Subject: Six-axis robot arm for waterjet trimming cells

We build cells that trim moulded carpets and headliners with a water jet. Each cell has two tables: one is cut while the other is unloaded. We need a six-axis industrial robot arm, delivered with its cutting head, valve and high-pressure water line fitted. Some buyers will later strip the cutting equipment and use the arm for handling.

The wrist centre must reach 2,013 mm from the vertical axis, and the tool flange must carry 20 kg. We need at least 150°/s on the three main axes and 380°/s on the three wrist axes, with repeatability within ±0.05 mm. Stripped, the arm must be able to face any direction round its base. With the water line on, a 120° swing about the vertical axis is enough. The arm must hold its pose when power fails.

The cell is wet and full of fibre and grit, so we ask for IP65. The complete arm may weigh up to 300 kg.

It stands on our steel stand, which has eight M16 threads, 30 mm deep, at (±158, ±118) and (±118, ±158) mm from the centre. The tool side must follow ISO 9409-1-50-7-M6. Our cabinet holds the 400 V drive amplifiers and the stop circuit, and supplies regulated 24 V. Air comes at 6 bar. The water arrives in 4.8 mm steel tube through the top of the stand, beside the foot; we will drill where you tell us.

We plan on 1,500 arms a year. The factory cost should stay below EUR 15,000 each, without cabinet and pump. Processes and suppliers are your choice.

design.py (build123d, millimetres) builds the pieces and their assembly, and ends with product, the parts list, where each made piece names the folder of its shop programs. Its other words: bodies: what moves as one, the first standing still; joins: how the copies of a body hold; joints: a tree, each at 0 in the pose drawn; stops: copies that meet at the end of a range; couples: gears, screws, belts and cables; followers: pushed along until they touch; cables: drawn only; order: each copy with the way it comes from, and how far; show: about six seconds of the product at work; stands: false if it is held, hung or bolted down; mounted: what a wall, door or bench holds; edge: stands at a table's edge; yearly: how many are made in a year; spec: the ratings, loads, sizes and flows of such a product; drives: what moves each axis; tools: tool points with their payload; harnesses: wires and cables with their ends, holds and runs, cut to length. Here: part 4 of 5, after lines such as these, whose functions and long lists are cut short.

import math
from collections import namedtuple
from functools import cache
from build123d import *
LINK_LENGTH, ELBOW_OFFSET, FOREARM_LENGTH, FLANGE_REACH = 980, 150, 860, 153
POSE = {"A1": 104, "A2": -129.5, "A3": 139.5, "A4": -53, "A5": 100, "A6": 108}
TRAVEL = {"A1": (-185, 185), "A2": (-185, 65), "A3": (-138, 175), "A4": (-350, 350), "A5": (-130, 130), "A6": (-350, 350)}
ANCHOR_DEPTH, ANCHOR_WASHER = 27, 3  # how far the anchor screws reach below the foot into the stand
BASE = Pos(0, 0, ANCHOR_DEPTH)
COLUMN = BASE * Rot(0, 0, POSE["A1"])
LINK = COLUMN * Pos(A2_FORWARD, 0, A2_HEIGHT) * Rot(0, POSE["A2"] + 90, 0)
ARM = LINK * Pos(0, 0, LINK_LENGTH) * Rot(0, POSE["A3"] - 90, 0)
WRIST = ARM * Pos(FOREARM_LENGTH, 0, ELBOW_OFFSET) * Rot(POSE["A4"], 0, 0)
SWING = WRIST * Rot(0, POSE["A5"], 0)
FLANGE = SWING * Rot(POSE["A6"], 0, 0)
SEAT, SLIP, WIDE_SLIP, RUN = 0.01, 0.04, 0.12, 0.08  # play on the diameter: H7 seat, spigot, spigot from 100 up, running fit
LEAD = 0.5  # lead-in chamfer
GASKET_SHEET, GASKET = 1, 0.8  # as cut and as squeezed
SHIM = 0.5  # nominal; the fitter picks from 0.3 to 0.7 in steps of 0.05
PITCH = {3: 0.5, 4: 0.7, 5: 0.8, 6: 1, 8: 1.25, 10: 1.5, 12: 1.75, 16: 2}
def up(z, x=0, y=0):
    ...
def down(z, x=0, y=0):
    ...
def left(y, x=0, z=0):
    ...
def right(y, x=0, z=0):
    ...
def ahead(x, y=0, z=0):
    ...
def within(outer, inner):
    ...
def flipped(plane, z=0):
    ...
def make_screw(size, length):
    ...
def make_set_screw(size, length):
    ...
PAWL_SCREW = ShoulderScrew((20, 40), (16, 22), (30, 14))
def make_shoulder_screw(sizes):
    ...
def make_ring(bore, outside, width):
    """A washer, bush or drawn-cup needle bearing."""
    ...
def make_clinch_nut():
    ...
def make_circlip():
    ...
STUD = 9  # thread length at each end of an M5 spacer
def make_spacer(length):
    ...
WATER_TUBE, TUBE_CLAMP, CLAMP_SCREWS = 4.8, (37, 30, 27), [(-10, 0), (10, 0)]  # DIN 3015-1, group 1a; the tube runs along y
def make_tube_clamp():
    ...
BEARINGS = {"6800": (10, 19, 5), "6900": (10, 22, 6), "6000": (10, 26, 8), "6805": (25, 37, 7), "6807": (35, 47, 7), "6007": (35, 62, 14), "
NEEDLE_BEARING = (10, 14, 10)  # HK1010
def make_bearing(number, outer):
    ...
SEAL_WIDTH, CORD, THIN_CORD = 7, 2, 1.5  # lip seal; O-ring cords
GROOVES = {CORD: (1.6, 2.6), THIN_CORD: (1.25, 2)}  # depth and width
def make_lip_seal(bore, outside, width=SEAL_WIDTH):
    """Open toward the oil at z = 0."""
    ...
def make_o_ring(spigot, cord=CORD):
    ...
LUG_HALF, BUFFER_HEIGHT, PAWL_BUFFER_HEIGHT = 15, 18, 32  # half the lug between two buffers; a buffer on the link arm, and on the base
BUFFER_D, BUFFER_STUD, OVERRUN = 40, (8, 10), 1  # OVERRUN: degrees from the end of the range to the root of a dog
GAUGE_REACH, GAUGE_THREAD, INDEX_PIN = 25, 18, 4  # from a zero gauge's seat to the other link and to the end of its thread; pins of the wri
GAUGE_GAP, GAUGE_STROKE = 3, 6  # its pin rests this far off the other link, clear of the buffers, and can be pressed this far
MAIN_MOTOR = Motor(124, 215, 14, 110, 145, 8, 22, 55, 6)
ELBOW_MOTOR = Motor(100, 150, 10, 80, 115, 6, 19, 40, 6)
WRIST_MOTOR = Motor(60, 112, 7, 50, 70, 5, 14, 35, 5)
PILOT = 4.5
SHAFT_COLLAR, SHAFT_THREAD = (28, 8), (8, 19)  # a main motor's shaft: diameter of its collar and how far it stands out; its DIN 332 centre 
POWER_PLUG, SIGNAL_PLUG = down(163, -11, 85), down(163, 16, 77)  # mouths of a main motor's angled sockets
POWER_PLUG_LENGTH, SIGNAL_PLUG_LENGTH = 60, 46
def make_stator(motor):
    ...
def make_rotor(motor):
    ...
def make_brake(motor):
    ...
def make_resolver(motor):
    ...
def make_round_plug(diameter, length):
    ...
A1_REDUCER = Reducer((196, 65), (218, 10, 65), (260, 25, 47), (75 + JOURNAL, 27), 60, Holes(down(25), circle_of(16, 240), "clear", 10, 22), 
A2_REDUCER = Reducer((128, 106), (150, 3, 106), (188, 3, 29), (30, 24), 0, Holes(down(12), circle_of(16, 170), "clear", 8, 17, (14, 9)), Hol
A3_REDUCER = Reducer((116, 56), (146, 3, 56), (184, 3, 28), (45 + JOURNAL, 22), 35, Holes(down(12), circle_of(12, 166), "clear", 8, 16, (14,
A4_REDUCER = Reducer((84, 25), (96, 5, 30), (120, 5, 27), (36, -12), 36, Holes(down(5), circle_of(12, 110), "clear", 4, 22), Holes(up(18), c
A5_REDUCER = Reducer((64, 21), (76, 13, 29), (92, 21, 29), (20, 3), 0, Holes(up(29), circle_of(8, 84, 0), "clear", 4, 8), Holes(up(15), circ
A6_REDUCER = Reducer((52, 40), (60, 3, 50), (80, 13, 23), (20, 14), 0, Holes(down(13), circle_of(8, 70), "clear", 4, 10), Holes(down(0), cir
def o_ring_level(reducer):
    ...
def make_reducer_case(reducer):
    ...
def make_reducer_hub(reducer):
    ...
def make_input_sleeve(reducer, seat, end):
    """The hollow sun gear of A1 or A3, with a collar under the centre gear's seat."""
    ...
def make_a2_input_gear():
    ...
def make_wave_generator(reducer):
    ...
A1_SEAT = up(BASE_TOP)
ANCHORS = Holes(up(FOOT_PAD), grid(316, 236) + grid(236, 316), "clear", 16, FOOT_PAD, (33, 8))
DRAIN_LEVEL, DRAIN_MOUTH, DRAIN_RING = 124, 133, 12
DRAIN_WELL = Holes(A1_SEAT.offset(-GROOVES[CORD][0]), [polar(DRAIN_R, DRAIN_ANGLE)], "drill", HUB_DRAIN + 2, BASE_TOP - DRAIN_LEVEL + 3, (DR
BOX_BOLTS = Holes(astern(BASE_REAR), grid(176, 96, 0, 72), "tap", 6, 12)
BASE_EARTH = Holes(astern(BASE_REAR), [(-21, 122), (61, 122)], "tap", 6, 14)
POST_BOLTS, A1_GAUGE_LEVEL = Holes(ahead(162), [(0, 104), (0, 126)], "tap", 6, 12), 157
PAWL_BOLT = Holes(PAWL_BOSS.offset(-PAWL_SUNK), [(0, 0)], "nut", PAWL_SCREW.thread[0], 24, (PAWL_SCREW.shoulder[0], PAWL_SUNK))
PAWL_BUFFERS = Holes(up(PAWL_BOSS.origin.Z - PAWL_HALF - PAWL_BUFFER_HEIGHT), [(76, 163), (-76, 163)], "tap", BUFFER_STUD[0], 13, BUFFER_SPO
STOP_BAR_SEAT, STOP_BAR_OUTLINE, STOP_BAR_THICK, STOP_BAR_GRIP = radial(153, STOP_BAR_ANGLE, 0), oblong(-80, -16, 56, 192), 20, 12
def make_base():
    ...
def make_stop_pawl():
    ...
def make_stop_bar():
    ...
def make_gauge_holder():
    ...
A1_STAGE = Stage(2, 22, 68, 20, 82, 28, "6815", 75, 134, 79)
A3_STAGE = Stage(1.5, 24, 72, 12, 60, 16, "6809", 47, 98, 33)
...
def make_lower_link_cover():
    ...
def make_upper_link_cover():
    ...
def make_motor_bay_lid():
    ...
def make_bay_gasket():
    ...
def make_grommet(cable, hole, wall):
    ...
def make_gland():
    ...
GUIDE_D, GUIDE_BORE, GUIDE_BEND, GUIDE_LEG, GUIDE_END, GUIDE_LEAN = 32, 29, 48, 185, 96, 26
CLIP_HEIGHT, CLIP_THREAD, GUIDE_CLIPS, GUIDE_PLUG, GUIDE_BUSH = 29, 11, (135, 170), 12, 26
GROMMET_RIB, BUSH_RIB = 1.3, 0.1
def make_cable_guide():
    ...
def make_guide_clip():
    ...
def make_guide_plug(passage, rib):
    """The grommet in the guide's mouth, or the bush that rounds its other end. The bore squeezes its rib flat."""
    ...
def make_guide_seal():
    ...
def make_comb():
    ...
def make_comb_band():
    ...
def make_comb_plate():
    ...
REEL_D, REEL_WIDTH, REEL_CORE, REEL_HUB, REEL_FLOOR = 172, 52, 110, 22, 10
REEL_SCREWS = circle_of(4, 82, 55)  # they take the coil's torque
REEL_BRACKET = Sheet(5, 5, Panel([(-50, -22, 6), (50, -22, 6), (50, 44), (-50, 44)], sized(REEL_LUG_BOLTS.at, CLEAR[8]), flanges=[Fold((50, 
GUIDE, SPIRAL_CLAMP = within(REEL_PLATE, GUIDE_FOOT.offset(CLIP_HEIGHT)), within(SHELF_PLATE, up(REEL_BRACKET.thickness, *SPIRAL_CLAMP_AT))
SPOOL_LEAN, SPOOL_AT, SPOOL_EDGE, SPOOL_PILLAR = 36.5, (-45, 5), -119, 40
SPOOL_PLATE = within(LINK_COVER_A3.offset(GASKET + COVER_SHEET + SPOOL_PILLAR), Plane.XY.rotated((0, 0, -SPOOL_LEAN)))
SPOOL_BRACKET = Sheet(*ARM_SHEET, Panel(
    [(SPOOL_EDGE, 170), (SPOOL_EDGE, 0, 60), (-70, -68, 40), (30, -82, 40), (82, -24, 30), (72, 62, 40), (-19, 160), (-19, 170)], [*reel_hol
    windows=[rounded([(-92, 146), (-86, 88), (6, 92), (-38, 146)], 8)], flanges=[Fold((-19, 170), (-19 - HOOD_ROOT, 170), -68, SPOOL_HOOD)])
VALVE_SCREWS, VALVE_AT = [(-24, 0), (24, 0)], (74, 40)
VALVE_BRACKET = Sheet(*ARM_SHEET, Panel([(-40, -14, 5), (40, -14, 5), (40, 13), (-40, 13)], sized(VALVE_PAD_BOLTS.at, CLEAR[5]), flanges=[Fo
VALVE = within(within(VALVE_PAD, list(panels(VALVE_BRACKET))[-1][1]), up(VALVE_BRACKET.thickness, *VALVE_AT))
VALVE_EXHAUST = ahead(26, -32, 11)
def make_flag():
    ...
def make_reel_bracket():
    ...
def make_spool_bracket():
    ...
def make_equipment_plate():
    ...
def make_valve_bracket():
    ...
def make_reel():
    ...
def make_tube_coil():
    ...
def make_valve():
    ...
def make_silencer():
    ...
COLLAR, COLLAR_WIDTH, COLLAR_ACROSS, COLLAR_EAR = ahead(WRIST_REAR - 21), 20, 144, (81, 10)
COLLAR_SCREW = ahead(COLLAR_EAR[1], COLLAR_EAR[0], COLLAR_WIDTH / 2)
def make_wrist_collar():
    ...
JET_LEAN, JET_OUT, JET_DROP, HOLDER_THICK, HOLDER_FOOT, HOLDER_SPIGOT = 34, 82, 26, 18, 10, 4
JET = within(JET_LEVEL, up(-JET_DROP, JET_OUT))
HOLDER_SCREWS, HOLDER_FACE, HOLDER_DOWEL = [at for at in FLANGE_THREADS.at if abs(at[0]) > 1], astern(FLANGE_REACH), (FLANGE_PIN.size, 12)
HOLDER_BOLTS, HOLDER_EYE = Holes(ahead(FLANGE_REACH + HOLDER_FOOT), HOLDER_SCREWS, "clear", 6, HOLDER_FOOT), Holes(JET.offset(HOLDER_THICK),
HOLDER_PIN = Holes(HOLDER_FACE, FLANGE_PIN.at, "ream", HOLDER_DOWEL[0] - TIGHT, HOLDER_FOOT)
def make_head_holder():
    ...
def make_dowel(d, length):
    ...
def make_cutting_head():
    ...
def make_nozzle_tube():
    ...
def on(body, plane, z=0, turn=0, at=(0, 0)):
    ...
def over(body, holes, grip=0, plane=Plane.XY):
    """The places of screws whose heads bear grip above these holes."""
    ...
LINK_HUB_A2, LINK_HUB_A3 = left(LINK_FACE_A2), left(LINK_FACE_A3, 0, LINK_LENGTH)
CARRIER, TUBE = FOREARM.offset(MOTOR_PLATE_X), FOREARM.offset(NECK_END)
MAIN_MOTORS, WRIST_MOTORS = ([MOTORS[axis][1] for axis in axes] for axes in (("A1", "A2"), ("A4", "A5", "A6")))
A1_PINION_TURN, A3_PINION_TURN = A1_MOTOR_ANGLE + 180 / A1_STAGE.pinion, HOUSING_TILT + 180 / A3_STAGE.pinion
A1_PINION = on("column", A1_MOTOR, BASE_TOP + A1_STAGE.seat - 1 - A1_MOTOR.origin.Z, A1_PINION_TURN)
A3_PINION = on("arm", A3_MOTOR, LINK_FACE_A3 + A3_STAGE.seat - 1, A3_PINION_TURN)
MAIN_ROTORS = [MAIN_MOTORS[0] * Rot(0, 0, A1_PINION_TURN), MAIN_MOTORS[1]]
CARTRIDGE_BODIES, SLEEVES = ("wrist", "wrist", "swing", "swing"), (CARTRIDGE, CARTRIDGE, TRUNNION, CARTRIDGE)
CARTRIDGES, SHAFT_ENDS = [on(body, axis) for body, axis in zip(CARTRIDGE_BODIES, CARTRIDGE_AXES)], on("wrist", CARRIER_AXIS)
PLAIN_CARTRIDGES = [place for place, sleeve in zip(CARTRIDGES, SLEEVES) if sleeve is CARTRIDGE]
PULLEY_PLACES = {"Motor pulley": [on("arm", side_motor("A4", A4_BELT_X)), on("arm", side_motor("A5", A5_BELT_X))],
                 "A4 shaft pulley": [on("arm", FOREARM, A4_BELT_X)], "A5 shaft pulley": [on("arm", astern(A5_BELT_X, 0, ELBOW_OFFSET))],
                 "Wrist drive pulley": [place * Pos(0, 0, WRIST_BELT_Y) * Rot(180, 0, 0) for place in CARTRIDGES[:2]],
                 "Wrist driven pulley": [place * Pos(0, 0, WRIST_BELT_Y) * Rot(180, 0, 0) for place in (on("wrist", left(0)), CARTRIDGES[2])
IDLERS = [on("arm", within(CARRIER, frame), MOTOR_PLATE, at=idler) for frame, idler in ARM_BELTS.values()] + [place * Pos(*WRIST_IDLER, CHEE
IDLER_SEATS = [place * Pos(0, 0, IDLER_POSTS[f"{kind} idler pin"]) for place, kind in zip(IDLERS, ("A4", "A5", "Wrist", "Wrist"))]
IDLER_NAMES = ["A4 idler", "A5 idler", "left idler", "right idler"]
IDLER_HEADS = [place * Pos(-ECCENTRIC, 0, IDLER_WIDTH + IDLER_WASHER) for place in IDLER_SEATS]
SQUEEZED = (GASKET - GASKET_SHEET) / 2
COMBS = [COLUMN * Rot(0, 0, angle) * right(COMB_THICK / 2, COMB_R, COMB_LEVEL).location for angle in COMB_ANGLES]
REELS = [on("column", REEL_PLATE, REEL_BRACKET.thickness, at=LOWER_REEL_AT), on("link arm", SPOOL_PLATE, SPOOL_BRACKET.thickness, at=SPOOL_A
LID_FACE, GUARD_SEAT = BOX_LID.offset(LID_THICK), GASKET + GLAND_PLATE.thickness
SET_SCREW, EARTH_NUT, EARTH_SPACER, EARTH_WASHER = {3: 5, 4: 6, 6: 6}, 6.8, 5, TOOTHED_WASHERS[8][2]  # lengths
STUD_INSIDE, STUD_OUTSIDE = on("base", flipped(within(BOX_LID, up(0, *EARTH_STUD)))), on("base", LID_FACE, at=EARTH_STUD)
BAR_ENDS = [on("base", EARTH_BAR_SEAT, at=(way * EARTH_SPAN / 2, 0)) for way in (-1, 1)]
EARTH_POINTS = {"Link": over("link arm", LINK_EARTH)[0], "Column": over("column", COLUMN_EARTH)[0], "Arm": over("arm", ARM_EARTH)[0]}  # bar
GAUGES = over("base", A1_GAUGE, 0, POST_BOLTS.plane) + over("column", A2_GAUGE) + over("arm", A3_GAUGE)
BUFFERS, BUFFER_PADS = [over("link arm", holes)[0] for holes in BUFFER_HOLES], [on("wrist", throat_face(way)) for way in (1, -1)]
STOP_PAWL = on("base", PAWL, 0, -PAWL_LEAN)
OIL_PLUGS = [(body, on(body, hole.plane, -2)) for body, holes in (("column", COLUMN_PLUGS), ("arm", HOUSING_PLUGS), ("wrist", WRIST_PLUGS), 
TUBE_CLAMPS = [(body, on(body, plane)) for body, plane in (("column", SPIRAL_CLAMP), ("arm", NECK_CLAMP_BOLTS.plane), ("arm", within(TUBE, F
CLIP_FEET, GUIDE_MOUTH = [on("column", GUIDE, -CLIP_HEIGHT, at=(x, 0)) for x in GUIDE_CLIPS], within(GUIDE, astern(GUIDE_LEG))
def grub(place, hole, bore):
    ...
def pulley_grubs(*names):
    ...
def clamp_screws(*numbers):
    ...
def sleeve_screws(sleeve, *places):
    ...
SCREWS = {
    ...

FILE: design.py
    "A4 case screw": ("wrist", 4, 30, over("wrist", A4_CASE_BOLTS, A4_REDUCER.case_holes.depth)),
    "Carrier screw": ("wrist", 4, 12, sleeve_screws(SHAFT_CARRIER, SHAFT_ENDS)),
    "Left cartridge screw": ("wrist", 4, 12, sleeve_screws(CARTRIDGE, CARTRIDGES[0])),
    "Right cartridge screw": ("wrist", 4, 12, sleeve_screws(CARTRIDGE, CARTRIDGES[1])),
    "A5 case screw": ("wrist", 4, 16, over("wrist", A5_CASE_BOLTS, A5_REDUCER.case_holes.depth)),
    "Retainer screw": ("wrist", 4, 10, over("wrist", RETAINER_BOLTS, BEARING_RETAINER.thickness)),
    "Wrist idler screw": ("wrist", 4, 30, IDLER_HEADS[2:]),
    "Left cover screw": ("wrist", 3, 12, over("wrist", WRIST_COVER_BOLTS[0], GASKET + WRIST_COVER_FLANGE)),
    "Right cover screw": ("wrist", 3, 12, over("wrist", WRIST_COVER_BOLTS[1], GASKET + WRIST_COVER_FLANGE)),
    "Collar screw": ("wrist", 5, 30, [on("wrist", within(COLLAR, COLLAR_SCREW))]),
    "A5 hub screw": ("swing", 5, 25, over("swing", A5_REDUCER.hub_holes, 0, A5_SEAT)),
    "Trunnion screw": ("swing", 4, 35, sleeve_screws(TRUNNION, CARTRIDGES[2] * Pos(0, 0, BONDED_SEAL[2]))),
    "Nose cartridge screw": ("swing", 4, 12, sleeve_screws(CARTRIDGE, CARTRIDGES[3])),
    "A6 case screw": ("swing", 4, 20, over("swing", A6_CASE_BOLTS, A6_REDUCER.case_holes.depth)),
    "Flange screw": ("flange", 4, 20, over("flange", FLANGE_HOLES, 0, ahead(FLANGE_REACH))),
    "Holder screw": ("flange", 6, 18, over("flange", HOLDER_BOLTS)),
    "Head clamp screw": ("flange", 6, 40, clamp_screws(4)),
}
# Ball bearings: places, and the bodies of the outer and the inner ring
BEARING_PLACES = {
    "6815": [(on("column", A1_SEAT, A1_STAGE.seat + A1_STAGE.hub), "column", "A1 gear")],
    "6007": [(on("column", PINION_BEARING), "column", "A1 rotor")],
    "6809": [(on("arm", A3_SEAT, A3_STAGE.seat + A3_STAGE.hub), "arm", "A3 gear"), (on("wrist", left(TRUNNION_FLOAT - CHEEK_OUT)), "wrist", "swing")],
    "6807": [(on("arm", FOREARM, A4_BELT_X + PULLEYS["A4 shaft pulley"].end), "arm", "A4 shaft")],
    "6000": list(zip(IDLER_SEATS, IDLER_NAMES, ("arm", "arm", "wrist", "wrist"))),
    "6805": [(SHAFT_ENDS * Pos(0, 0, FIRST_BEARING), "wrist", "A5 shaft"), (PULLEY_PLACES["A5 shaft pulley"][0] * Pos(0, 0, PULLEYS["A5 shaft pulley"].end), "arm", "A5 shaft")],
    "6800": [(SHAFT_ENDS * Pos(0, 0, SMALL_MITRE.end), "A5 shaft", "A6 rotor")],
    "6900": [(place * Pos(0, 0, z), fixed, turning) for place, fixed, turning in zip(CARTRIDGES, CARTRIDGE_BODIES, ("A5 cross shaft", "A6 cross shaft", "A6 swing shaft", "A6 input")) for z in (FIRST_BEARING, SECOND_BEARING)],
}


def screws(name):
    _, size, length, places = SCREWS[name]
    return [place * make_screw(size, length) for place in places]


def rings(number, outer):
    return [place * make_bearing(number, outer) for place, *_ in BEARING_PLACES[number]]


def pulleys(name):
    return [place * make_pulley(PULLEYS[name]) for place in PULLEY_PLACES[name]]


if __name__ == "__main__":
    assembly = Compound(children=[
        BASE * make_base(),  # Base-1
        *[place * make_ring(17, 30, ANCHOR_WASHER) for place in over("base", ANCHORS)],  # Anchor washer
        on("base", BOX_BOLTS.plane, SQUEEZED) * make_box_gasket(),  # Box gasket-1
        on("base", BOX) * make_connector_box(),  # Connector box-1
        on("base", BOX_RIM, -LID_THICK) * make_box_frame(),  # Box frame-1
        on("base", BOX_RIM, SQUEEZED) * make_lid_gasket(),  # Lid gasket-1
        on("base", BOX_LID) * make_connector_lid(),  # Connector lid-1
        *[on("base", BOX, at=point) * make_ring(3, 4.2, STANDOFF) for point in BOARD_POSTS],  # Standoff
        on("base", BOX, STANDOFF, at=RESOLVER_BOARD.at) * make_board(RESOLVER_BOARD),  # Resolver board-1
        on("base", BOX, STANDOFF, at=MEMORY_BOARD.at) * make_board(MEMORY_BOARD),  # Memory board-1
        on("base", LID_FACE, at=MOTOR_SOCKET) * make_motor_socket(),  # Motor socket-1
        on("base", LID_FACE, at=MOTOR_SOCKET) * make_motor_plug(),  # Motor plug-1
        on("base", LID_FACE, at=DATA_SOCKET) * make_bulkhead(15, 0),  # Data socket-1
        on("base", LID_FACE, BULKHEAD_HEIGHT, at=DATA_SOCKET) * make_round_plug(21, SIGNAL_PLUG_LENGTH),  # Data plug-1
        *[place * make_bulkhead(6, 4) for place in (on("base", LID_FACE, at=AIR_UNION), on("arm", VALVE_UNION.plane))],  # Air union
        *[on("base", BOX_LID, -5, at=point) * make_nut(16, 20, 5) for point in (DATA_SOCKET, AIR_UNION)],  # Lock nut
        *[STUD_OUTSIDE * Pos(0, 0, EARTH_WASHER + z) * make_nut(8, 13, EARTH_NUT) for z in (0, EARTH_NUT + LUG)],  # Earth nut
        *[place * make_ring(*TOOTHED_WASHERS[8]) for place in (STUD_INSIDE, STUD_OUTSIDE)],  # Stud washer
        *[place * Pos(0, 0, z) * make_ring(*TOOTHED_WASHERS[6]) for z in (-TOOTHED_WASHERS[6][2], EARTH_BAR[2]) for place in BAR_ENDS],  # Bar washer
        *[place * make_ring(*CONTACT_WASHER) for place in over("base", BASE_EARTH)],  # Contact washer
        on("base", EARTH_BAR_SEAT) * make_earth_bar(),  # Earth bar-1
        *[place * make_ring(6.4, 14, EARTH_SPACER) for place in EARTH_POINTS.values()],  # Earth spacer
        *[on("base", within(plane, down(0, *point))) * make_clinch_nut() for plane, points in ((BOX_RIM.offset(-LID_THICK), BOX_LID_SCREWS), (BOX_LID, SOCKET_NUTS)) for point in points],  # Clinch nut
        on("base", POST_BOLTS.plane) * make_gauge_holder(),  # Gauge holder-1
        *[place * make_zero_gauge() for place in GAUGES],  # Zero gauge
        STOP_PAWL * make_stop_pawl(),  # Stop pawl-1
        on("base", STOP_BAR_SEAT) * make_stop_bar(),  # Stop bar-1
        on("base", PAWL_BOLT.plane, PAWL_SCREW.shoulder[1]) * make_shoulder_screw(PAWL_SCREW),  # Pawl screw-1
        *[place * make_buffer(PAWL_BUFFER_HEIGHT) for place in over("base", PAWL_BUFFERS)],  # Pawl buffer

        on("base", A1_SEAT) * make_reducer_hub(A1_REDUCER),  # A1 reducer hub-1
        on("column", A1_SEAT) * make_reducer_case(A1_REDUCER),  # A1 reducer case-1
        on("column", A1_SEAT) * make_input_sleeve(A1_REDUCER, A1_STAGE.seat, bearing_top(A1_STAGE)),  # A1 reducer input-1
        on("column", A1_SEAT, o_ring_level(A1_REDUCER)) * make_o_ring(A1_REDUCER.body[0]),  # A1 O-ring-1
        over("base", DRAIN_WELL, GROOVES[CORD][0] / 2)[0] * make_o_ring(DRAIN_RING + 2 * GROOVES[CORD][0]),  # Drain O-ring-1
        on("base", A1_SEAT) * make_cable_sleeve(A1_REDUCER, A1_STAGE),  # A1 cable sleeve-1
        on("column", A1_SEAT, A1_STAGE.seat, A1_MOTOR_ANGLE) * make_centre_gear(A1_STAGE),  # A1 centre gear-1
        on("column", A1_SEAT, bearing_top(A1_STAGE) + 1) * make_lip_seal(A1_REDUCER.hollow, A1_STAGE.seal),  # A1 lip seal-1
        A1_PINION * make_pinion(A1_STAGE, MAIN_MOTOR),  # A1 pinion-1
        A1_PINION * Pos(0, 0, -PINION_WASHER[2]) * make_ring(*PINION_WASHER),  # Pinion washer-1
        COLUMN * make_column(),  # Column-1
        *[place * make_stator(MAIN_MOTOR) for place in MAIN_MOTORS],  # Main motor stator
        *[place * make_rotor(MAIN_MOTOR) for place in MAIN_ROTORS],  # Main motor rotor
        *[place * make_brake(MAIN_MOTOR) for place in MAIN_MOTORS],  # Main motor brake
        *[place * make_resolver(MAIN_MOTOR) for place in MAIN_MOTORS],  # Main motor resolver
        *[place * Pos(0, 0, -PILOT / 2) * make_o_ring(MAIN_MOTOR.pilot) for place in MAIN_MOTORS],  # Main motor O-ring
        *[place * POWER_PLUG.location * make_round_plug(26, POWER_PLUG_LENGTH) for place in MAIN_MOTORS],  # Power plug
        *[place * SIGNAL_PLUG.location * make_round_plug(15, SIGNAL_PLUG_LENGTH) for place in MAIN_MOTORS],  # Signal plug
        on("column", BAY, SQUEEZED) * make_gland_gasket(),  # Gland gasket-1
        on("column", BAY, GASKET) * make_gland_plate(),  # Gland plate-1
        on("column", BAY, GASKET) * make_grommet(BAY_GROMMET_BORE, BAY_PORT, GLAND_PLATE.thickness),  # Bay grommet-1
        on("column", BAY, GUARD_SEAT) * make_cable_guard(),  # Cable guard-1
        on("column", right(PORT_IN, *COLUMN_PORT)) * make_grommet(GROMMET_BORE, PORT_D, PORT_WALL),  # Column grommet-1
        *[place * make_set_screw(10, 10) for _, place in OIL_PLUGS],  # Oil plug

        on("column", A2_SEAT) * make_reducer_case(A2_REDUCER),  # A2 reducer case-1
        on("link arm", LINK_HUB_A2) * make_reducer_hub(A2_REDUCER),  # A2 reducer hub-1
        on("column", A2_MOTOR, LINK_FACE_A2 - A2_MOTOR.origin.Y) * make_a2_input_gear(),  # A2 reducer input-1
        on("column", A2_SEAT, o_ring_level(A2_REDUCER)) * make_o_ring(A2_REDUCER.body[0]),  # A2 O-ring-1
        LINK * make_link_arm(),  # Link arm-1
        *[place * make_buffer(BUFFER_HEIGHT) for place in BUFFERS],  # Buffer
        on("link arm", LINK_COVER_A2, SQUEEZED) * make_lower_link_gasket(),  # Lower link gasket-1
        on("link arm", LINK_COVER_A2, GASKET) * make_lower_link_cover(),  # Lower link cover-1
        on("link arm", LINK_COVER_A2, GASKET) * make_guide_seal(),  # Guide seal-1
        on("column", GUIDE) * make_cable_guide(),  # Cable guide-1
        *[place * make_guide_clip() for place in CLIP_FEET],  # Guide clip
        on("column", flipped(GUIDE, GUIDE_END)) * make_guide_plug(GUIDE_BUSH, BUSH_RIB),  # Guide bush-1
        on("column", GUIDE_MOUTH) * make_guide_plug(GROMMET_BORE, GROMMET_RIB),  # Grommet-1
        on("link arm", LINK_COVER_A3, SQUEEZED) * make_upper_link_gasket(),  # Upper link gasket-1
        on("link arm", LINK_COVER_A3, GASKET) * make_upper_link_cover(),  # Upper link cover-1

        on("link arm", LINK_HUB_A3) * make_reducer_hub(A3_REDUCER),  # A3 reducer hub-1
        on("arm", A3_SEAT) * make_reducer_case(A3_REDUCER),  # A3 reducer case-1
        on("arm", A3_SEAT) * make_input_sleeve(A3_REDUCER, A3_STAGE.seat, bearing_top(A3_STAGE)),  # A3 reducer input-1
        on("arm", A3_SEAT, o_ring_level(A3_REDUCER)) * make_o_ring(A3_REDUCER.body[0]),  # A3 O-ring-1
        on("link arm", LINK_HUB_A3) * make_cable_sleeve(A3_REDUCER, A3_STAGE),  # A3 cable sleeve-1
        on("arm", A3_SEAT, A3_STAGE.seat) * make_centre_gear(A3_STAGE),  # A3 centre gear-1
        on("arm", A3_SEAT, bearing_top(A3_STAGE) + 1) * make_lip_seal(A3_REDUCER.hollow, A3_STAGE.seal),  # A3 lip seal-1
        A3_PINION * make_pinion(A3_STAGE, ELBOW_MOTOR),  # A3 pinion-1
        grub(A3_PINION, PINION_SCREW, ELBOW_MOTOR.shaft) * make_set_screw(6, SET_SCREW[6]),  # Pinion set screw-1
        ARM * make_arm_housing(),  # Arm housing-1
        on("arm", SEAM, SQUEEZED) * make_elbow_gasket(),  # Elbow gasket-1
        on("arm", SEAM, GASKET) * make_elbow_cover(),  # Elbow cover-1
        on("arm", up(BAY_TOP), SQUEEZED) * make_bay_gasket(),  # Bay gasket-1
        on("arm", up(BAY_TOP), GASKET) * make_motor_bay_lid(),  # Motor bay lid-1
        on("arm", A3_MOTOR) * make_stator(ELBOW_MOTOR),  # Elbow motor stator-1
        on("arm", A3_MOTOR, 0, A3_PINION_TURN) * make_rotor(ELBOW_MOTOR),  # Elbow motor rotor-1
        on("arm", A3_MOTOR) * make_brake(ELBOW_MOTOR),  # Elbow motor brake-1
        on("arm", A3_MOTOR) * make_resolver(ELBOW_MOTOR),  # Elbow motor resolver-1
        on("arm", A3_MOTOR, -PILOT / 2) * make_o_ring(ELBOW_MOTOR.pilot),  # Elbow motor O-ring-1

        on("arm", CARRIER) * make_motor_plate(),  # Motor plate-1
        *[place * make_dowel(*PLATE_DOWEL) for place in over("arm", LEDGE_PINS, -PLATE_DOWEL[1] / 2)],  # Plate dowel
        on("arm", FOREARM, SPACER_X) * make_motor_spacer(),  # Motor spacer-1
        on("arm", CARRIER, MOTOR_PLATE + PILLAR) * make_bearing_plate(),  # Bearing plate-1
        on("arm", CARRIER, MOTOR_PLATE + PILLAR + BEARING_PLATE) * make_bearing_cover(),  # Bearing cover-1
        *[on("arm", CARRIER, MOTOR_PLATE, at=point) * make_spacer(PILLAR) for point in PILLARS],  # Pillar

        *[place * make_stator(WRIST_MOTOR) for place in WRIST_MOTORS],  # Wrist motor stator
        *[place * make_rotor(WRIST_MOTOR) for place in WRIST_MOTORS],  # Wrist motor rotor
        *[place * make_brake(WRIST_MOTOR) for place in WRIST_MOTORS],  # Wrist motor brake
        *[place * make_resolver(WRIST_MOTOR) for place in WRIST_MOTORS],  # Wrist motor resolver
        on("arm", FOREARM) * make_coupling(),  # Coupling-1
        *pulleys("Motor pulley"),  # Motor pulley
        *pulleys("A4 shaft pulley"),  # A4 shaft pulley
        *pulleys("A5 shaft pulley"),  # A5 shaft pulley
        *[place * make_set_screw(4, SET_SCREW[4]) for place in pulley_grubs("Motor pulley")],  # Arm set screw
        *[on("arm", within(FOREARM, frame)) * make_belt(ARM_TEETH, math.hypot(*SIDE_MOTORS["A4"]), ARM_IDLER) for frame in (flipped(ARM_BELTS["A4"][0], A4_BELT_X), ARM_BELTS["A5"][0].offset(A5_BELT_X))],  # Arm belt
        IDLERS[0] * make_idler_pin(IDLER_POSTS["A4 idler pin"]),  # A4 idler pin-1
        IDLERS[1] * make_idler_pin(IDLER_POSTS["A5 idler pin"]),  # A5 idler pin-1
        *[place * make_idler_pin(IDLER_POSTS["Wrist idler pin"]) for place in IDLERS[2:]],  # Wrist idler pin
        *[place * Pos(0, 0, IDLER_WIDTH) * make_idler_washer() for place in IDLER_SEATS],  # Idler washer
        on("arm", FOREARM, A4_BELT_X + CIRCLIP_Z) * make_circlip(),  # Circlip-1
        on("arm", FOREARM) * make_shaft(OUTER_SHAFT),  # Outer shaft-1
        on("arm", FOREARM) * make_shaft(MIDDLE_SHAFT),  # Middle shaft-1
        on("arm", FOREARM) * make_shaft(INNER_SHAFT),  # Inner shaft-1
        *[on("arm", FOREARM, MIDDLE_SHAFT.start + depth) * make_ring(NEEDLE_BEARING[0] + SLIP, *NEEDLE_BEARING[1:]) for depth in (0, MIDDLE_SHAFT.seats[0] - NEEDLE_BEARING[2])],  # Needle bearing
        SHAFT_ENDS * Pos(0, 0, HOLLOW_MITRE.start) * make_lip_seal(*SHAFT_SEAL),  # Shaft seal-1
        on("arm", TUBE) * make_forearm_tube(),  # Forearm tube-1
        on("arm", A4_SEAT) * make_reducer_hub(A4_REDUCER),  # A4 reducer hub-1
        on("wrist", ahead(WRIST_REAR - A4_REDUCER.rim[2])) * make_reducer_case(A4_REDUCER),  # A4 reducer case-1
        on("arm", A4_SEAT) * make_wave_generator(A4_REDUCER),  # A4 reducer input-1

        WRIST * make_wrist_body(),  # Wrist body-1
        *[place * make_buffer_pad() for place in BUFFER_PADS],  # Buffer pad
        SHAFT_ENDS * make_shaft_carrier(),  # Shaft carrier-1
        SHAFT_ENDS * Pos(0, 0, SHAFT_CARRIER.seat - SHIM) * make_carrier_shim(),  # Carrier shim-1
        SHAFT_ENDS * Pos(0, 0, SHAFT_CARRIER.groove) * make_o_ring(SHAFT_CARRIER.body, THIN_CORD),  # Carrier O-ring-1
        SHAFT_ENDS * Pos(0, 0, SHAFT_CARRIER.start + 1) * make_lip_seal(*CARRIER_SEAL),  # Carrier seal-1
        *[place * make_cartridge() for place in PLAIN_CARTRIDGES],  # Cartridge
        *[place * Pos(0, 0, CARTRIDGE.seat - SHIM) * make_cartridge_shim() for place in PLAIN_CARTRIDGES],  # Cartridge shim
        *[place * Pos(0, 0, CARTRIDGE.groove) * make_o_ring(CARTRIDGE.body, THIN_CORD) for place in PLAIN_CARTRIDGES],  # Cartridge O-ring
        *[place * Pos(0, 0, SECOND_BEARING - CARTRIDGE_SEAL[2] - LEAD) * make_lip_seal(*CARTRIDGE_SEAL) for place in CARTRIDGES],  # Cartridge seal
        CARTRIDGES[2] * make_trunnion(),  # Trunnion-1
        CARTRIDGES[2] * Pos(0, 0, TRUNNION.seat - SHIM) * make_trunnion_shim(),  # Trunnion shim-1
        CARTRIDGES[2] * Pos(0, 0, TRUNNION.groove) * make_o_ring(TRUNNION.body, THIN_CORD),  # Trunnion O-ring-1
        *[place * make_ring(*BONDED_SEAL) for place in sleeve_screws(TRUNNION, CARTRIDGES[2])],  # Sealing washer
        on("wrist", RETAINER_BOLTS.plane) * make_bearing_retainer(),  # Bearing retainer-1
        CARTRIDGES[0] * make_cross_shaft(LARGE_MITRE),  # A5 cross shaft-1
        *[place * make_cross_shaft(SMALL_MITRE) for place in CARTRIDGES[1:]],  # A6 cross shaft
        *[place * CROSS_KEY_SEAT.location * make_cross_key() for place in CARTRIDGES],  # Cross key
        SHAFT_ENDS * make_mitre_gear(HOLLOW_MITRE),  # Hollow mitre gear-1
        CARTRIDGES[0] * Rot(0, 0, 180 / LARGE_MITRE.teeth) * make_mitre_gear(LARGE_MITRE),  # Large mitre gear-1
        *[place * Rot(0, 0, phase / SMALL_MITRE.teeth) * make_mitre_gear(SMALL_MITRE) for place, phase in zip([*CARTRIDGES[1:], SHAFT_ENDS], (180, 180, 0, 0))],  # Small mitre gear
        *pulleys("Wrist drive pulley"),  # Wrist drive pulley
        *pulleys("Wrist driven pulley"),  # Wrist driven pulley
        *[place * make_set_screw(3, SET_SCREW[3]) for place in pulley_grubs("Wrist drive pulley", "Wrist driven pulley")],  # Wrist set screw
        *[place * Pos(0, 0, WRIST_BELT_Y) * make_belt(WRIST_TEETH, -MITRE_APEX, WRIST_IDLER) for place in CARTRIDGES[:2]],  # Wrist belt
        *[on("wrist", holes.plane, SQUEEZED) * make_wrist_gasket() for holes in WRIST_COVER_BOLTS],  # Wrist gasket
        *[on("wrist", holes.plane, GASKET) * make_wrist_cover() for holes in WRIST_COVER_BOLTS],  # Wrist cover
        on("wrist", A5_SEAT) * make_reducer_case(A5_REDUCER),  # A5 reducer case-1
        on("swing", A5_SEAT) * make_reducer_hub(A5_REDUCER),  # A5 reducer hub-1
        on("wrist", A5_SEAT) * make_wave_generator(A5_REDUCER),  # A5 reducer input-1
        SWING * make_swing_housing(),  # Swing housing-1
        on("swing", A6_SEAT) * make_reducer_case(A6_REDUCER),  # A6 reducer case-1
        on("flange", A6_SEAT) * make_reducer_hub(A6_REDUCER),  # A6 reducer hub-1
        on("swing", A6_SEAT) * make_wave_generator(A6_REDUCER),  # A6 reducer input-1
        on("flange", ahead(FLANGE_REACH)) * make_tool_flange(),  # Tool flange-1

        *[place * make_comb() for place in COMBS],  # Comb
        on("column", BAND_LUG) * make_comb_band(),  # Comb band-1
        on("column", COMB_LUG) * make_comb_plate(),  # Comb plate-1
        on("column", REEL_LUG) * make_reel_bracket(),  # Reel bracket-1
        *[place * make_spacer(SPOOL_PILLAR) for place in over("link arm", UPPER_COVER_BOLTS, GASKET + COVER_SHEET)[::2]],  # Spool pillar
        on("link arm", SPOOL_PLATE) * make_spool_bracket(),  # Spool bracket-1
        on("link arm", SPOOL_PLATE) * make_flag(),  # Flag-1
        *[place * make_reel() for place in REELS],  # Reel
        *[place * make_tube_coil() for place in REELS],  # Tube coil
        *[place * down(-bracket.thickness).location * make_nut(12, 18, 10.8, 3.6) for place, bracket in zip(REELS, (REEL_BRACKET, SPOOL_BRACKET))],  # Reel nut
        *[place * down(-bracket.thickness, *point).location * make_nut(6, 10, 5.2, 1.8) for place, bracket in zip(REELS, (REEL_BRACKET, SPOOL_BRACKET)) for point in REEL_SCREWS],  # Coil nut
        on("arm", up(BAY_TOP + GASKET + COVER_SHEET)) * make_equipment_plate(),  # Equipment plate-1
        on("arm", VALVE_PAD) * make_valve_bracket(),  # Valve bracket-1
        on("arm", VALVE_GLAND.plane) * make_gland(),  # Valve gland-1
        *[place * make_tube_clamp() for _, place in TUBE_CLAMPS],  # Tube clamp
        *[on("column", within(SPIRAL_CLAMP, down(-REEL_BRACKET.thickness, *point))) * make_nut(6, 10, 5.2, 1.8) for point in CLAMP_SCREWS],  # Clamp nut
        on("arm", VALVE) * make_valve(),  # Valve-1
        on("arm", within(VALVE, VALVE_EXHAUST)) * make_silencer(),  # Silencer-1
        *[on("arm", within(VALVE, down(-VALVE_BRACKET.thickness, *point))) * make_nut(4, 7, 3.2, 1.8) for point in VALVE_SCREWS],  # Valve nut
        on("wrist", COLLAR) * make_wrist_collar(),  # Wrist collar-1
        on("wrist", flipped(within(COLLAR, COLLAR_SCREW), -2 * COLLAR_EAR[1])) * make_nut(5, 8, 4.7, 1.5),  # Collar nut-1
        FLANGE * make_head_holder(),  # Head holder-1
        over("flange", HOLDER_PIN, -HOLDER_DOWEL[1] / 2)[0] * make_dowel(*HOLDER_DOWEL),  # Holder dowel-1
        on("flange", JET) * make_cutting_head(),  # Cutting head-1
        on("flange", JET) * make_nozzle_tube(),  # Nozzle tube-1
        on("flange", JET, -10) * make_nut(20, 30, 10),  # Head nut-1

        *rings("6815", True),  # Bearing 6815 outer ring
        *rings("6815", False),  # Bearing 6815 inner ring
        *rings("6809", True),  # Bearing 6809 outer ring
        *rings("6809", False),  # Bearing 6809 inner ring
        *rings("6007", True),  # Bearing 6007 outer ring
        *rings("6007", False),  # Bearing 6007 inner ring
        *rings("6807", True),  # Bearing 6807 outer ring
        *rings("6807", False),  # Bearing 6807 inner ring
        *rings("6805", True),  # Bearing 6805 outer ring
        *rings("6805", False),  # Bearing 6805 inner ring
        *rings("6800", True),  # Bearing 6800 outer ring
        *rings("6800", False),  # Bearing 6800 inner ring
        *rings("6000", True),  # Bearing 6000 outer ring
        *rings("6000", False),  # Bearing 6000 inner ring
        *rings("6900", True),  # Bearing 6900 outer ring
        *rings("6900", False),  # Bearing 6900 inner ring
        *screws("Anchor screw"),  # Anchor screw
        *screws("A1 hub screw"),  # A1 hub screw
        *screws("Box screw"),  # Box screw
        *screws("Board screw"),  # Board screw
        *screws("Box lid screw"),  # Box lid screw
        *screws("Socket screw"),  # Socket screw
        *screws("Earth screw"),  # Earth screw
        *screws("Base earth screw"),  # Base earth screw
        *screws("Gauge holder screw"),  # Gauge holder screw
        *screws("Stop bar screw"),  # Stop bar screw
        *screws("A1 case screw"),  # A1 case screw
        *screws("A2 case screw"),  # A2 case screw
        *screws("A1 motor screw"),  # A1 motor screw
        *screws("Pinion screw"),  # Pinion screw
        *screws("A2 motor screw"),  # A2 motor screw
        *screws("Guard screw"),  # Guard screw
        *screws("Column earth screw"),  # Column earth screw
        *screws("Band screw"),  # Band screw
        *screws("Band tab screw"),  # Band tab screw
        *screws("Comb plate screw"),  # Comb plate screw
        *screws("Comb screw"),  # Comb screw
        *screws("Reel bracket screw"),  # Reel bracket screw
        *screws("Lower reel screw"),  # Lower reel screw
        *screws("Lower coil screw"),  # Lower coil screw
        *screws("Guide clip screw"),  # Guide clip screw
        *screws("Spiral clamp screw"),  # Spiral clamp screw
        *screws("A2 hub screw"),  # A2 hub screw
        *screws("Link earth screw"),  # Link earth screw
        *screws("A3 hub screw"),  # A3 hub screw
        *screws("Lower cover screw"),  # Lower cover screw
        *screws("Upper cover screw"),  # Upper cover screw
        *screws("Spool bracket screw"),  # Spool bracket screw
        *screws("Upper reel screw"),  # Upper reel screw
        *screws("Upper coil screw"),  # Upper coil screw
        *screws("A3 case screw"),  # A3 case screw
        *screws("A3 motor screw"),  # A3 motor screw
        *screws("Arm earth screw"),  # Arm earth screw
        *screws("Motor plate screw"),  # Motor plate screw
        *screws("Side motor screw"),  # Side motor screw
        *screws("A6 motor screw"),  # A6 motor screw
        *screws("Coupling screw"),  # Coupling screw
        *screws("Bearing plate screw"),  # Bearing plate screw
        *screws("A4 idler screw"),  # A4 idler screw
        *screws("A5 idler screw"),  # A5 idler screw
        *screws("Tube screw"),  # Tube screw
        *screws("A4 hub screw"),  # A4 hub screw
        *screws("Elbow cover screw"),  # Elbow cover screw
        *screws("Bay lid screw"),  # Bay lid screw
        *screws("Equipment plate screw"),  # Equipment plate screw
        *screws("Valve bracket screw"),  # Valve bracket screw
        *screws("Valve screw"),  # Valve screw
        *screws("Arm clamp screw"),  # Arm clamp screw
        *screws("A4 case screw"),  # A4 case screw
        *screws("Carrier screw"),  # Carrier screw
        *screws("Left cartridge screw"),  # Left cartridge screw
        *screws("Right cartridge screw"),  # Right cartridge screw
        *screws("A5 case screw"),  # A5 case screw
        *screws("Retainer screw"),  # Retainer screw
        *screws("Wrist idler screw"),  # Wrist idler screw
        *screws("Left cover screw"),  # Left cover screw
        *screws("Right cover screw"),  # Right cover screw
        *screws("Collar screw"),  # Collar screw
        *screws("A5 hub screw"),  # A5 hub screw
        *screws("Trunnion screw"),  # Trunnion screw
        *screws("Nose cartridge screw"),  # Nose cartridge screw
        *screws("A6 case screw"),  # A6 case screw
        *screws("Flange screw"),  # Flange screw
        *screws("Holder screw"),  # Holder screw
        *screws("Head clamp screw"),  # Head clamp screw
    ])


# ---------------------------------------------------------------- pieces
ORANGE, BLACK, ZINC = "#e8480f paint", "#1b1b1e paint", "zinc steel"
IRON, CAST_ALU, ALU, GEAR_STEEL, SHAFT_STEEL, STAINLESS = "ductile iron", "aluminium A356", "aluminium 6061-T6", "case-hardening steel 16MnCr5", "alloy steel 42CrMo4", "stainless steel 304"
MADE = {
    (IRON, BLACK): ["Base"], (IRON, ORANGE): ["Column", "Link arm"],
    (CAST_ALU, ORANGE): ["Arm housing", "Forearm tube", "Wrist body", "Swing housing"], ("aluminium A380", ORANGE): ["Elbow cover", "Wrist cover"],
    ("steel DC01", BLACK): ["Connector box", "Box frame", "Cable guard"], ("steel DC01", "#55585a paint"): ["Connector lid"], ("aluminium 5052-H32", ORANGE): ["Lower link cover", "Upper link cover", "Motor bay lid"],
    (STAINLESS, "stainless steel"): ["Comb band", "Comb plate", "Reel bracket", "Cable guide", "Bearing retainer", "Bearing cover", "Gland plate", "Gauge holder", "Cartridge shim", "Carrier shim", "Trunnion shim"],
    ("aluminium 5052-H32", "aluminium"): ["Spool bracket", "Equipment plate", "Valve bracket"],
    (GEAR_STEEL, "steel"): ["A1 centre gear", "A3 centre gear", "A1 pinion", "A3 pinion", "Small mitre gear", "Large mitre gear", "Hollow mitre gear", "Inner shaft"],
    (SHAFT_STEEL, "steel"): ["Outer shaft", "Middle shaft", "A5 cross shaft", "A6 cross shaft", "Tool flange"], (SHAFT_STEEL, "blackened steel"): ["Stop pawl", "Stop bar"],
    ("steel C45", "steel"): ["A1 cable sleeve", "A3 cable sleeve", "Idler washer", *IDLER_POSTS, *[name for name, pulley in PULLEYS.items() if pulley.spline]],
    ("rubber NBR", "black rubber"): ["Elbow gasket", "Bay gasket", "Wrist gasket", "Box gasket", "Lid gasket", "Gland gasket", "Lower link gasket", "Upper link gasket"],
    (ALU, "aluminium"): ["Motor spacer", "Bearing plate"], ("aluminium 7075-T6", "aluminium"): ["Cartridge", "Trunnion", "Shaft carrier", *[name for name, pulley in PULLEYS.items() if pulley.key]],
    ("acetal (POM)", "white plastic"): ["Comb", "Wrist collar"], (CAST_ALU, "aluminium"): ["Head holder", "Motor plate"], ("FR4", "green plastic"): ["Resolver board", "Memory board"],
}
pieces = {name: {"folder": name.lower().replace(" ", "_"), "material": material, "finish": finish} for (material, finish), names in MADE.items() for name in names}


def buy(name, article, finish="steel", grams=None, material=None, threads=None):
    pieces[name] = {key: value for key, value in (("bought", article), ("finish", finish), ("grams", grams), ("material", material), ("threads", threads)) if value}


def thread(size, z0, z1, male=False, plane=Plane.XY, at=(0, 0), pitch=None):
    return {"male": male, "d": size, "pitch": pitch or PITCH[size], "from": list(plane.from_local_coords((*at, z0))), "to": list(plane.from_local_coords((*at, z1)))}


for name, (_, size, length, _) in SCREWS.items():
    buy(name, f"ISO4762 M{size}x{length}", ORANGE if name in ("A2 case screw", "A3 case screw", "A4 case screw") else "blackened steel" if name in ("Band screw", "Band tab screw") else ZINC)
for name, size in (("Pinion set screw", 6), ("Arm set screw", 4), ("Wrist set screw", 3)):
    buy(name, f"ISO4026 M{size}x{SET_SCREW[size]}", "blackened steel")
for number, (bore, outside, width) in BEARINGS.items():
    for ring in ("outer", "inner"):
        buy(f"Bearing {number} {ring} ring", f"BEARING {number}" if bore <= 25 else f"deep groove ball bearing {number}, {bore} x {outside} x {width}")
for name, motor, article, grams in (("Main", MAIN_MOTOR, "3.5 kW, 11 Nm", (7600, 2600, 1100, 200)), ("Elbow", ELBOW_MOTOR, "1.5 kW, 4.8 Nm", (2900, 1000, 500, 120)), ("Wrist", WRIST_MOTOR, "0.6 kW, 1.9 Nm", (1000, 350, 220, 30))):
    sockets = [thread(d, 0, -9, plane=mouth, pitch=1) for mouth, d in ((POWER_PLUG, 20), (SIGNAL_PLUG, 9))] if motor == MAIN_MOTOR else None
    taps = {"stator": sockets, "rotor": sockets and [thread(SHAFT_THREAD[0], -motor.reach, SHAFT_THREAD[1] - motor.reach)]}
    for part, finish, mass in zip(("stator", "rotor", "brake", "resolver"), (BLACK, "steel", "blackened steel", "copper"), grams):
        buy(f"{name} motor {part}", f"AC servo motor 400 V {article}, with 24 V holding brake and resolver", finish, mass, threads=taps.get(part))
for axis, reducer, article, grams in (("A1", A1_REDUCER, "hollow cycloidal reducer 260 across, 980 Nm, tilting moment 3200 Nm", (5600, 13300, 1000)), ("A2", A2_REDUCER, "cycloidal reducer 188 across and 106 long, 1250 Nm at 15 rpm", (5600, 8600, 800)),
                                      ("A3", A3_REDUCER, "hollow cycloidal reducer size 35C", (4200, 4000, 300)), ("A4", A4_REDUCER, "hollow strain wave reducer size 25", (950, 800, 260)),
                                      ("A5", A5_REDUCER, "strain wave reducer size 20", (330, 520, 70)), ("A6", A6_REDUCER, "strain wave reducer size 17", (330, 380, 120))):
    taps = [thread(holes.size, 0, -holes.depth, plane=holes.plane, at=point) for holes in [reducer.hub_holes] if holes.kind == "tap" for point in holes.at]
    for part, mass in zip(("case", "hub", "input"), grams):
        buy(f"{axis} reducer {part}", f"{article}, ratio {reducer.ratio}, with output bearing and seal", ORANGE if part == "case" and axis in ("A2", "A3", "A4") else "steel", mass, threads=taps if part == "hub" else None)
for cord, spigots in ((CORD, {"A1": A1_REDUCER.body[0], "A2": A2_REDUCER.body[0], "A3": A3_REDUCER.body[0], "Main motor": MAIN_MOTOR.pilot, "Elbow motor": ELBOW_MOTOR.pilot, "Drain": DRAIN_RING + 2 * GROOVES[CORD][0]}),
                      (THIN_CORD, {"Cartridge": CARTRIDGE.body, "Trunnion": TRUNNION.body, "Carrier": SHAFT_CARRIER.body})):
    for name, spigot in spigots.items():
        buy(f"{name} O-ring", f"ORING {spigot - 2 * GROOVES[cord][0]:g}x{cord}", "black rubber", material="rubber NBR")
for name, (bore, outside, width) in {"A1 lip": (A1_REDUCER.hollow, A1_STAGE.seal, SEAL_WIDTH), "A3 lip": (A3_REDUCER.hollow, A3_STAGE.seal, SEAL_WIDTH), "Cartridge": CARTRIDGE_SEAL, "Carrier": CARRIER_SEAL, "Shaft": SHAFT_SEAL}.items():
    buy(f"{name} seal", f"radial lip seal {bore} x {outside} x {width}", "black rubber", material="rubber FKM")
(d, length), (size, tip), _ = PAWL_SCREW
buy("Pawl screw", f"shoulder screw ISO 7379, {d} x {length}, M{size}", "blackened steel", threads=[thread(size, -length, -length - tip, True)])
for name, size in (("Stud washer", 8), ("Bar washer", 6)):
    buy(name, f"serrated lock washer DIN 6798 A {TOOTHED_WASHERS[size][0]}", ZINC)
buy("Contact washer", "tinned copper washer {} x {} x {}".format(*CONTACT_WASHER), "nickel", material="copper")
buy("Sealing washer", "bonded washer M4, steel with a moulded lip, {} x {} x {}".format(*BONDED_SEAL), ZINC)
buy("Pinion washer", "hardened shaft end washer {} x {} x {}".format(*PINION_WASHER), "blackened steel")
buy("Anchor washer", "ISO7089 M16", ZINC)
buy("Standoff", f"STANDOFF M3x{STANDOFF}", ZINC)
MOTOR_CONNECTOR = "heavy-duty modular connector 10B: poles 1 to 20 for 500 V 16 A, 21 to 37 for 160 V, and an earthed frame"
buy("Motor socket", MOTOR_CONNECTOR, "#a9abad paint", 180)
buy("Motor plug", MOTOR_CONNECTOR, "#a9abad paint", 320)
buy("Data socket", "M17 panel socket, 8 poles", "nickel", 40, threads=[thread(16, 0, BULKHEAD_BACK, True, pitch=1.5), thread(15, BULKHEAD_HEIGHT, BULKHEAD_HEIGHT - 9, pitch=1)])
buy("Data plug", "M17 cable plug, 8 poles", "nickel", 55, threads=[thread(15, 0, -9, True, pitch=1)])
buy("Air union", "push-in bulkhead union for 6 mm hose, with sealing ring", "nickel", 45, threads=[thread(16, 0, BULKHEAD_BACK, True, pitch=1.5)])
buy("Lock nut", "gland lock nut M16 x 1.5", "nickel", 6, threads=[thread(16, 5, 0, pitch=1.5)])
buy("Power plug", "M23 power plug, 6 poles", "nickel", 110, threads=[thread(20, 0, -9, True, pitch=1)])
buy("Signal plug", "M12 signal plug, 12 poles", "nickel", 30, threads=[thread(9, 0, -9, True, pitch=1)])
buy("Earth nut", "ISO4032 M8", ZINC)
buy("Reel nut", "ISO7040 M12", ZINC)
buy("Collar nut", "ISO7040 M5", ZINC)
buy("Valve nut", "ISO10511 M4", ZINC)
buy("Earth spacer", f"tinned brass spacer 6.4 x 14 x {EARTH_SPACER}", "nickel", 5)
buy("Earth bar", f"brass earth terminal bar, {EARTH_WAYS} ways", "brass", 80)
buy("Clinch nut", "CLINCH M4", ZINC)
for name in ("Coil nut", "Clamp nut"):
    buy(name, "ISO7040 M6", ZINC)
for name, (d, length) in (("Holder dowel", HOLDER_DOWEL), ("Plate dowel", PLATE_DOWEL)):
    buy(name, f"ISO2338 {d}x{length}")
buy("Cross key", f"parallel key DIN 6885 A {CROSS_KEY[0]} x {CROSS_KEY[0]} x {CROSS_KEY[1]}")
buy("Coupling", "metal bellows coupling 6 Nm with clamping hubs, bores 14 and 10", "aluminium", 65, threads=[thread(4, -3, -11, plane=seat) for seat in COUPLING_SCREWS])
buy("Circlip", "circlip DIN 471, 35 x 1.5", "blackened steel", material="spring steel")
pieces["Circlip"]["flexible"] = True
buy("Head nut", "thin nut M20 x 1.5", "blackened steel", threads=[thread(20, 10, 0, pitch=1.5)])
buy("Zero gauge", f"mastering gauge cartridge M8, {GAUGE_STROKE} mm stroke", ZINC, threads=[thread(8, 0, -GAUGE_THREAD, True)])
buy("Oil plug", "magnetic screw plug M10 with thread seal", ZINC, threads=[thread(10, 0, -10, True)])
for name, height in (("Buffer", BUFFER_HEIGHT), ("Pawl buffer", PAWL_BUFFER_HEIGHT)):
    buy(name, f"polyurethane stop buffer 95 Shore A, {BUFFER_D} x {height}, on a steel plate with M8 stud", "#d9581c plastic", 2 * height + 10, threads=[thread(BUFFER_STUD[0], 0, -BUFFER_STUD[1], True)])
buy("Buffer pad", f"polyurethane buffer pad {A5_BUFFER[0]} x {A5_BUFFER[1]}", "black rubber", material="TPU")
for name, bore, hole in (("Grommet", GROMMET_BORE, GUIDE_BORE), ("Column grommet", GROMMET_BORE, PORT_D), ("Bay grommet", BAY_GROMMET_BORE, BAY_PORT)):
    buy(name, f"split sealing grommet {bore} for a {hole} hole", "black rubber", material="rubber NBR")
buy("Valve gland", "GLAND M12", "nickel")
buy("Guide seal", f"snap-in lip seal {GUIDE_D} for a {LINK_PORT} hole", "black rubber", material="rubber NBR")
buy("Guide bush", f"conduit end bush {GUIDE_BUSH} for a {GUIDE_BORE} bore", "black plastic", material="PA6")
buy("Guide clip", f"two-piece pipe clip {GUIDE_D} with M6 boss", "stainless steel", 60, threads=[thread(6, 0, CLIP_THREAD)])
buy("Tube clamp", "pair of tube clamp halves DIN 3015-1, group 1a, for 3/16 inch tube", "aluminium", 60)
for name, length in (("Pillar", PILLAR), ("Spool pillar", SPOOL_PILLAR)):
    buy(name, f"hexagon spacer M5 x {length}, male and female", ZINC, threads=[thread(5, 0, -STUD, True), thread(5, length, length - STUD - 2)])
buy("Arm belt", "toothed belt HTD 265-5M-9", "black rubber", material="rubber CR")
buy("Wrist belt", "toothed belt HTD 280-5M-9", "black rubber", material="rubber CR")
buy("Needle bearing", "drawn cup needle bearing HK1010, greased", grams=4)
for name, finish, grams in (("Reel", "#35363a plastic", 280), ("Tube coil", "steel", 600)):
    buy(name, f"torsion spiral of 3/16 inch high-pressure tube on its reel, {REEL_D} x {REEL_WIDTH}", finish, grams)
buy("Flag", "self-adhesive marker flag", "#1f8fe0 plastic", material="PVC")
buy("Valve", "solenoid valve 24 V 2 W with push-in fittings", "#d4d4cf paint", 220, threads=[thread(10, 0, -9, plane=VALVE_EXHAUST, pitch=1)])
buy("Silencer", "exhaust silencer M10 x 1", "#2f5fb0 plastic", 8, threads=[thread(10, 0, -7, True, pitch=1)])
buy("Cutting head", "waterjet cutting head with air-piloted needle", "#27304f paint", 240, threads=[thread(20, HOLDER_THICK, -16, True, pitch=1.5), thread(8, -26, -16)])
buy("Nozzle tube", "waterjet nozzle tube with orifice, M8", "steel", 25, threads=[thread(8, -26, -17, True)])


# ---------------------------------------------------------------- bodies, joins and joints
def copies(name, *numbers):
    return [f"{name}-{k}" for k in numbers]


def singles(*names):
    return [f"{name}-1" for name in names]


def pairs(*names):
    return [copy for name in names for copy in copies(name, 1, 2)]


def all_of(name):
    return copies(name, *range(1, len(SCREWS[name][3]) + 1))


def motor_case(kind, *numbers):
    return [f"{kind} motor {part}-{k}" for k in numbers for part in ("stator", "brake", "resolver")]


def bearing(number, k=1):
    return [f"Bearing {number} {ring} ring-{k}" for ring in ("outer", "inner")]


bodies = {
    "base": singles("Base", "A1 reducer hub", "A1 cable sleeve", "Stop bar"),
    "column": singles("Column", "A1 reducer case", "A1 O-ring", "A1 lip seal", "Gland gasket", "Gland plate", "Bay grommet", "Cable guard", "Column grommet", "A2 reducer case", "A2 O-ring")
    + singles("Comb band", "Comb plate", "Reel bracket", "Reel", "Tube coil", "Reel nut") + motor_case("Main", 1, 2) + pairs("Main motor O-ring", "Power plug", "Signal plug")
    + singles("Cable guide", "Guide bush", "Grommet") + pairs("Guide clip", "Clamp nut") + copies("Coil nut", 1, 2, 3, 4) + copies("Comb", 1, 2, 3) + ["Zero gauge-2", "Earth spacer-2"],
    "link arm": singles("Link arm", "A2 reducer hub", "A3 reducer hub", "A3 cable sleeve", "Lower link cover", "Lower link gasket", "Upper link cover", "Upper link gasket", "Guide seal", "Earth spacer", "Spool bracket", "Flag")
    + copies("Buffer", 1, 2, 3, 4) + copies("Spool pillar", 1, 2, 3) + copies("Coil nut", 5, 6, 7, 8) + ["Reel-2", "Tube coil-2", "Reel nut-2"],
    "arm": singles("Arm housing", "A3 reducer case", "A3 O-ring", "A3 lip seal", "Elbow cover", "Motor bay lid", "Elbow motor O-ring", "Motor plate", "Motor spacer", "Bearing plate", "Forearm tube", "A4 reducer hub", "Equipment plate", "Valve bracket", "Valve", "Valve gland")
    + singles("Elbow gasket", "Bay gasket", "A4 idler pin", "A5 idler pin", "Silencer", "Bearing cover") + pairs("Idler washer", "Valve nut", "Plate dowel", "Arm belt") + motor_case("Elbow", 1) + motor_case("Wrist", 1, 2, 3)
    + copies("Pillar", 1, 2, 3) + ["Air union-2", "Zero gauge-3", "Earth spacer-3"],
    "wrist": singles("Wrist body", "A4 reducer case", "A5 reducer case", "Shaft carrier", "Carrier shim", "Carrier O-ring", "Carrier seal", "Wrist collar", "Collar nut", "Bearing retainer") + copies("Idler washer", 3, 4)
    + pairs("Cartridge", "Cartridge shim", "Cartridge O-ring", "Cartridge seal", "Buffer pad", "Wrist belt", "Wrist idler pin", "Wrist gasket", "Wrist cover"),
    "swing": singles("Swing housing", "A5 reducer hub", "A6 reducer case", "Trunnion", "Trunnion shim", "Trunnion O-ring") + ["Cartridge-3", "Cartridge shim-3", "Cartridge O-ring-3"] + copies("Cartridge seal", 3, 4) + copies("Sealing washer", 1, 2, 3, 4),
    "flange": singles("Tool flange", "A6 reducer hub", "Head holder", "Holder dowel", "Cutting head", "Nozzle tube", "Head nut"),
    "A1 pawl": ["Stop pawl-1"],

    "A1 gear": singles("A1 reducer input", "A1 centre gear"),
    "A1 rotor": singles("Main motor rotor", "A1 pinion", "Pinion washer"),
    "A2 rotor": ["Main motor rotor-2", "A2 reducer input-1"],
    "A3 gear": singles("A3 reducer input", "A3 centre gear"),
    "A3 rotor": singles("Elbow motor rotor", "A3 pinion", "Pinion set screw"),
    "A4 rotor": singles("Wrist motor rotor", "Motor pulley", "Arm set screw"),
    "A4 shaft": singles("Outer shaft", "A4 shaft pulley", "A4 reducer input", "Circlip"),
    "A5 rotor": ["Wrist motor rotor-2", "Motor pulley-2", "Arm set screw-2"],
    "A5 shaft": singles("Middle shaft", "A5 shaft pulley", "Hollow mitre gear", "Shaft seal") + pairs("Needle bearing"),
    "A5 cross shaft": singles("A5 cross shaft", "Large mitre gear", "Cross key", "Wrist drive pulley", "Wrist set screw"),
    "A5 input": ["A5 reducer input-1", "Wrist driven pulley-1", "Wrist set screw-3"],
    "A6 rotor": ["Wrist motor rotor-3", "Coupling-1", "Inner shaft-1", "Small mitre gear-4"],
    "A6 cross shaft": ["A6 cross shaft-1", "Small mitre gear-1", "Cross key-2", "Wrist drive pulley-2", "Wrist set screw-2"],
    "A6 swing shaft": ["A6 cross shaft-2", "Small mitre gear-2", "Cross key-3", "Wrist driven pulley-2", "Wrist set screw-4"],
    "A6 input": ["A6 cross shaft-3", "Small mitre gear-3", "Cross key-4", "A6 reducer input-1"],
}
for name, (body, *_) in SCREWS.items():
    bodies[body] += all_of(name)
for name, places in (("Oil plug", OIL_PLUGS), ("Tube clamp", TUBE_CLAMPS)):
    for k, (body, _) in enumerate(places, 1):
        bodies[body].append(f"{name}-{k}")
for number, places in BEARING_PLACES.items():
    for k, (_, *owners) in enumerate(places, 1):
        for body, ring in zip(owners, bearing(number, k)):
            bodies.setdefault(body, []).append(ring)

CROSS_SHAFTS, CROSS_GEARS = ["A5 cross shaft-1", *copies("A6 cross shaft", 1, 2, 3)], ["Large mitre gear-1", *copies("Small mitre gear", 1, 2, 3)]
CARTRIDGE_COPIES = ["Cartridge-1", "Cartridge-2", "Trunnion-1", "Cartridge-3"]
# What each ring is pressed into or onto. None: the outer ring slides in, so that a small bearing keeps its play and a second bearing floats. The idlers' inner rings are clamped.
BEARING_SEATS = [(bearing("6815"), "Column-1", "A1 reducer input-1"), (bearing("6007"), None, "A1 pinion-1"), (bearing("6809"), "Arm housing-1", "A3 reducer input-1"), (bearing("6809", 2), None, "Trunnion-1"),
                 (bearing("6807"), "Bearing plate-1", "A4 shaft pulley-1"), (bearing("6805"), "Shaft carrier-1", "Hollow mitre gear-1"), (bearing("6805", 2), "Motor spacer-1", "A5 shaft pulley-1"),
                 (bearing("6800"), None, "Inner shaft-1"), *[(bearing("6900", k + 1), None, CROSS_SHAFTS[k // 2]) for k in range(8)]]
PRESSED = [*[(ring, seat) for pair_of_rings, *seats in BEARING_SEATS for ring, seat in zip(pair_of_rings, seats) if seat], *zip(CROSS_GEARS, CROSS_SHAFTS), *zip(copies("Cartridge seal", 1, 2, 3, 4), CARTRIDGE_COPIES),
           *[singles(f"{axis} {piece}", f"{axis} reducer {part}") for axis in ("A1", "A3") for piece, part in (("cable sleeve", "hub"), ("centre gear", "input"))],
           singles("A1 lip seal", "Column"), singles("A3 lip seal", "Arm housing"), singles("Outer shaft", "A4 reducer input"), singles("Holder dowel", "Head holder"),
           singles("Hollow mitre gear", "Middle shaft"), ("Small mitre gear-4", "Inner shaft-1"), singles("Carrier seal", "Shaft carrier"),
           singles("Grommet", "Cable guide"), singles("Guide bush", "Cable guide"), *[(dowel, "Arm housing-1") for dowel in pairs("Plate dowel")],
           *[(copy, "Middle shaft-1") for copy in [*pairs("Needle bearing"), "Shaft seal-1"]], *[(f"Standoff-{k}", "Connector box-1") for k in range(1, 7)],
           *[(f"Clinch nut-{k}", "Box frame-1" if k <= 4 else "Connector lid-1") for k in range(1, 9)]]
CLAMPED = [singles("Wrist collar", "A4 reducer case"), ("Coupling-1", "Wrist motor rotor-3"), singles("Coupling", "Inner shaft"), *[(clip, "Cable guide-1") for clip in pairs("Guide clip")]]
GLUED = [singles("Flag", "Spool bracket"), singles("Bearing 6800 outer ring", "Hollow mitre gear"), *[(pad, "Wrist body-1") for pad in pairs("Buffer pad")]]
joins = [[*pair, kind] for kind, joined in (("press", PRESSED), ("clamp", CLAMPED), ("glue", GLUED), ("weld", [singles("Box frame", "Connector box")])) for pair in joined]


def point(place, *at):
    return [round(v, 3) for v in (place * Pos(*at or (0, 0, 0))).position]


def heading(place, *way):
    return [round(v, 6) for v in ((place * Pos(*way or (0, 0, 1))).position - place.position).normalized()]


def hinge(name, parent, place, child=None):
    travel = {"range": [limit - POSE[name] for limit in TRAVEL[name]]} if name in TRAVEL else {}
    return {"name": name, "type": "hinge", "on": parent, "moves": child or name, "at": point(place), "axis": heading(place), **travel}
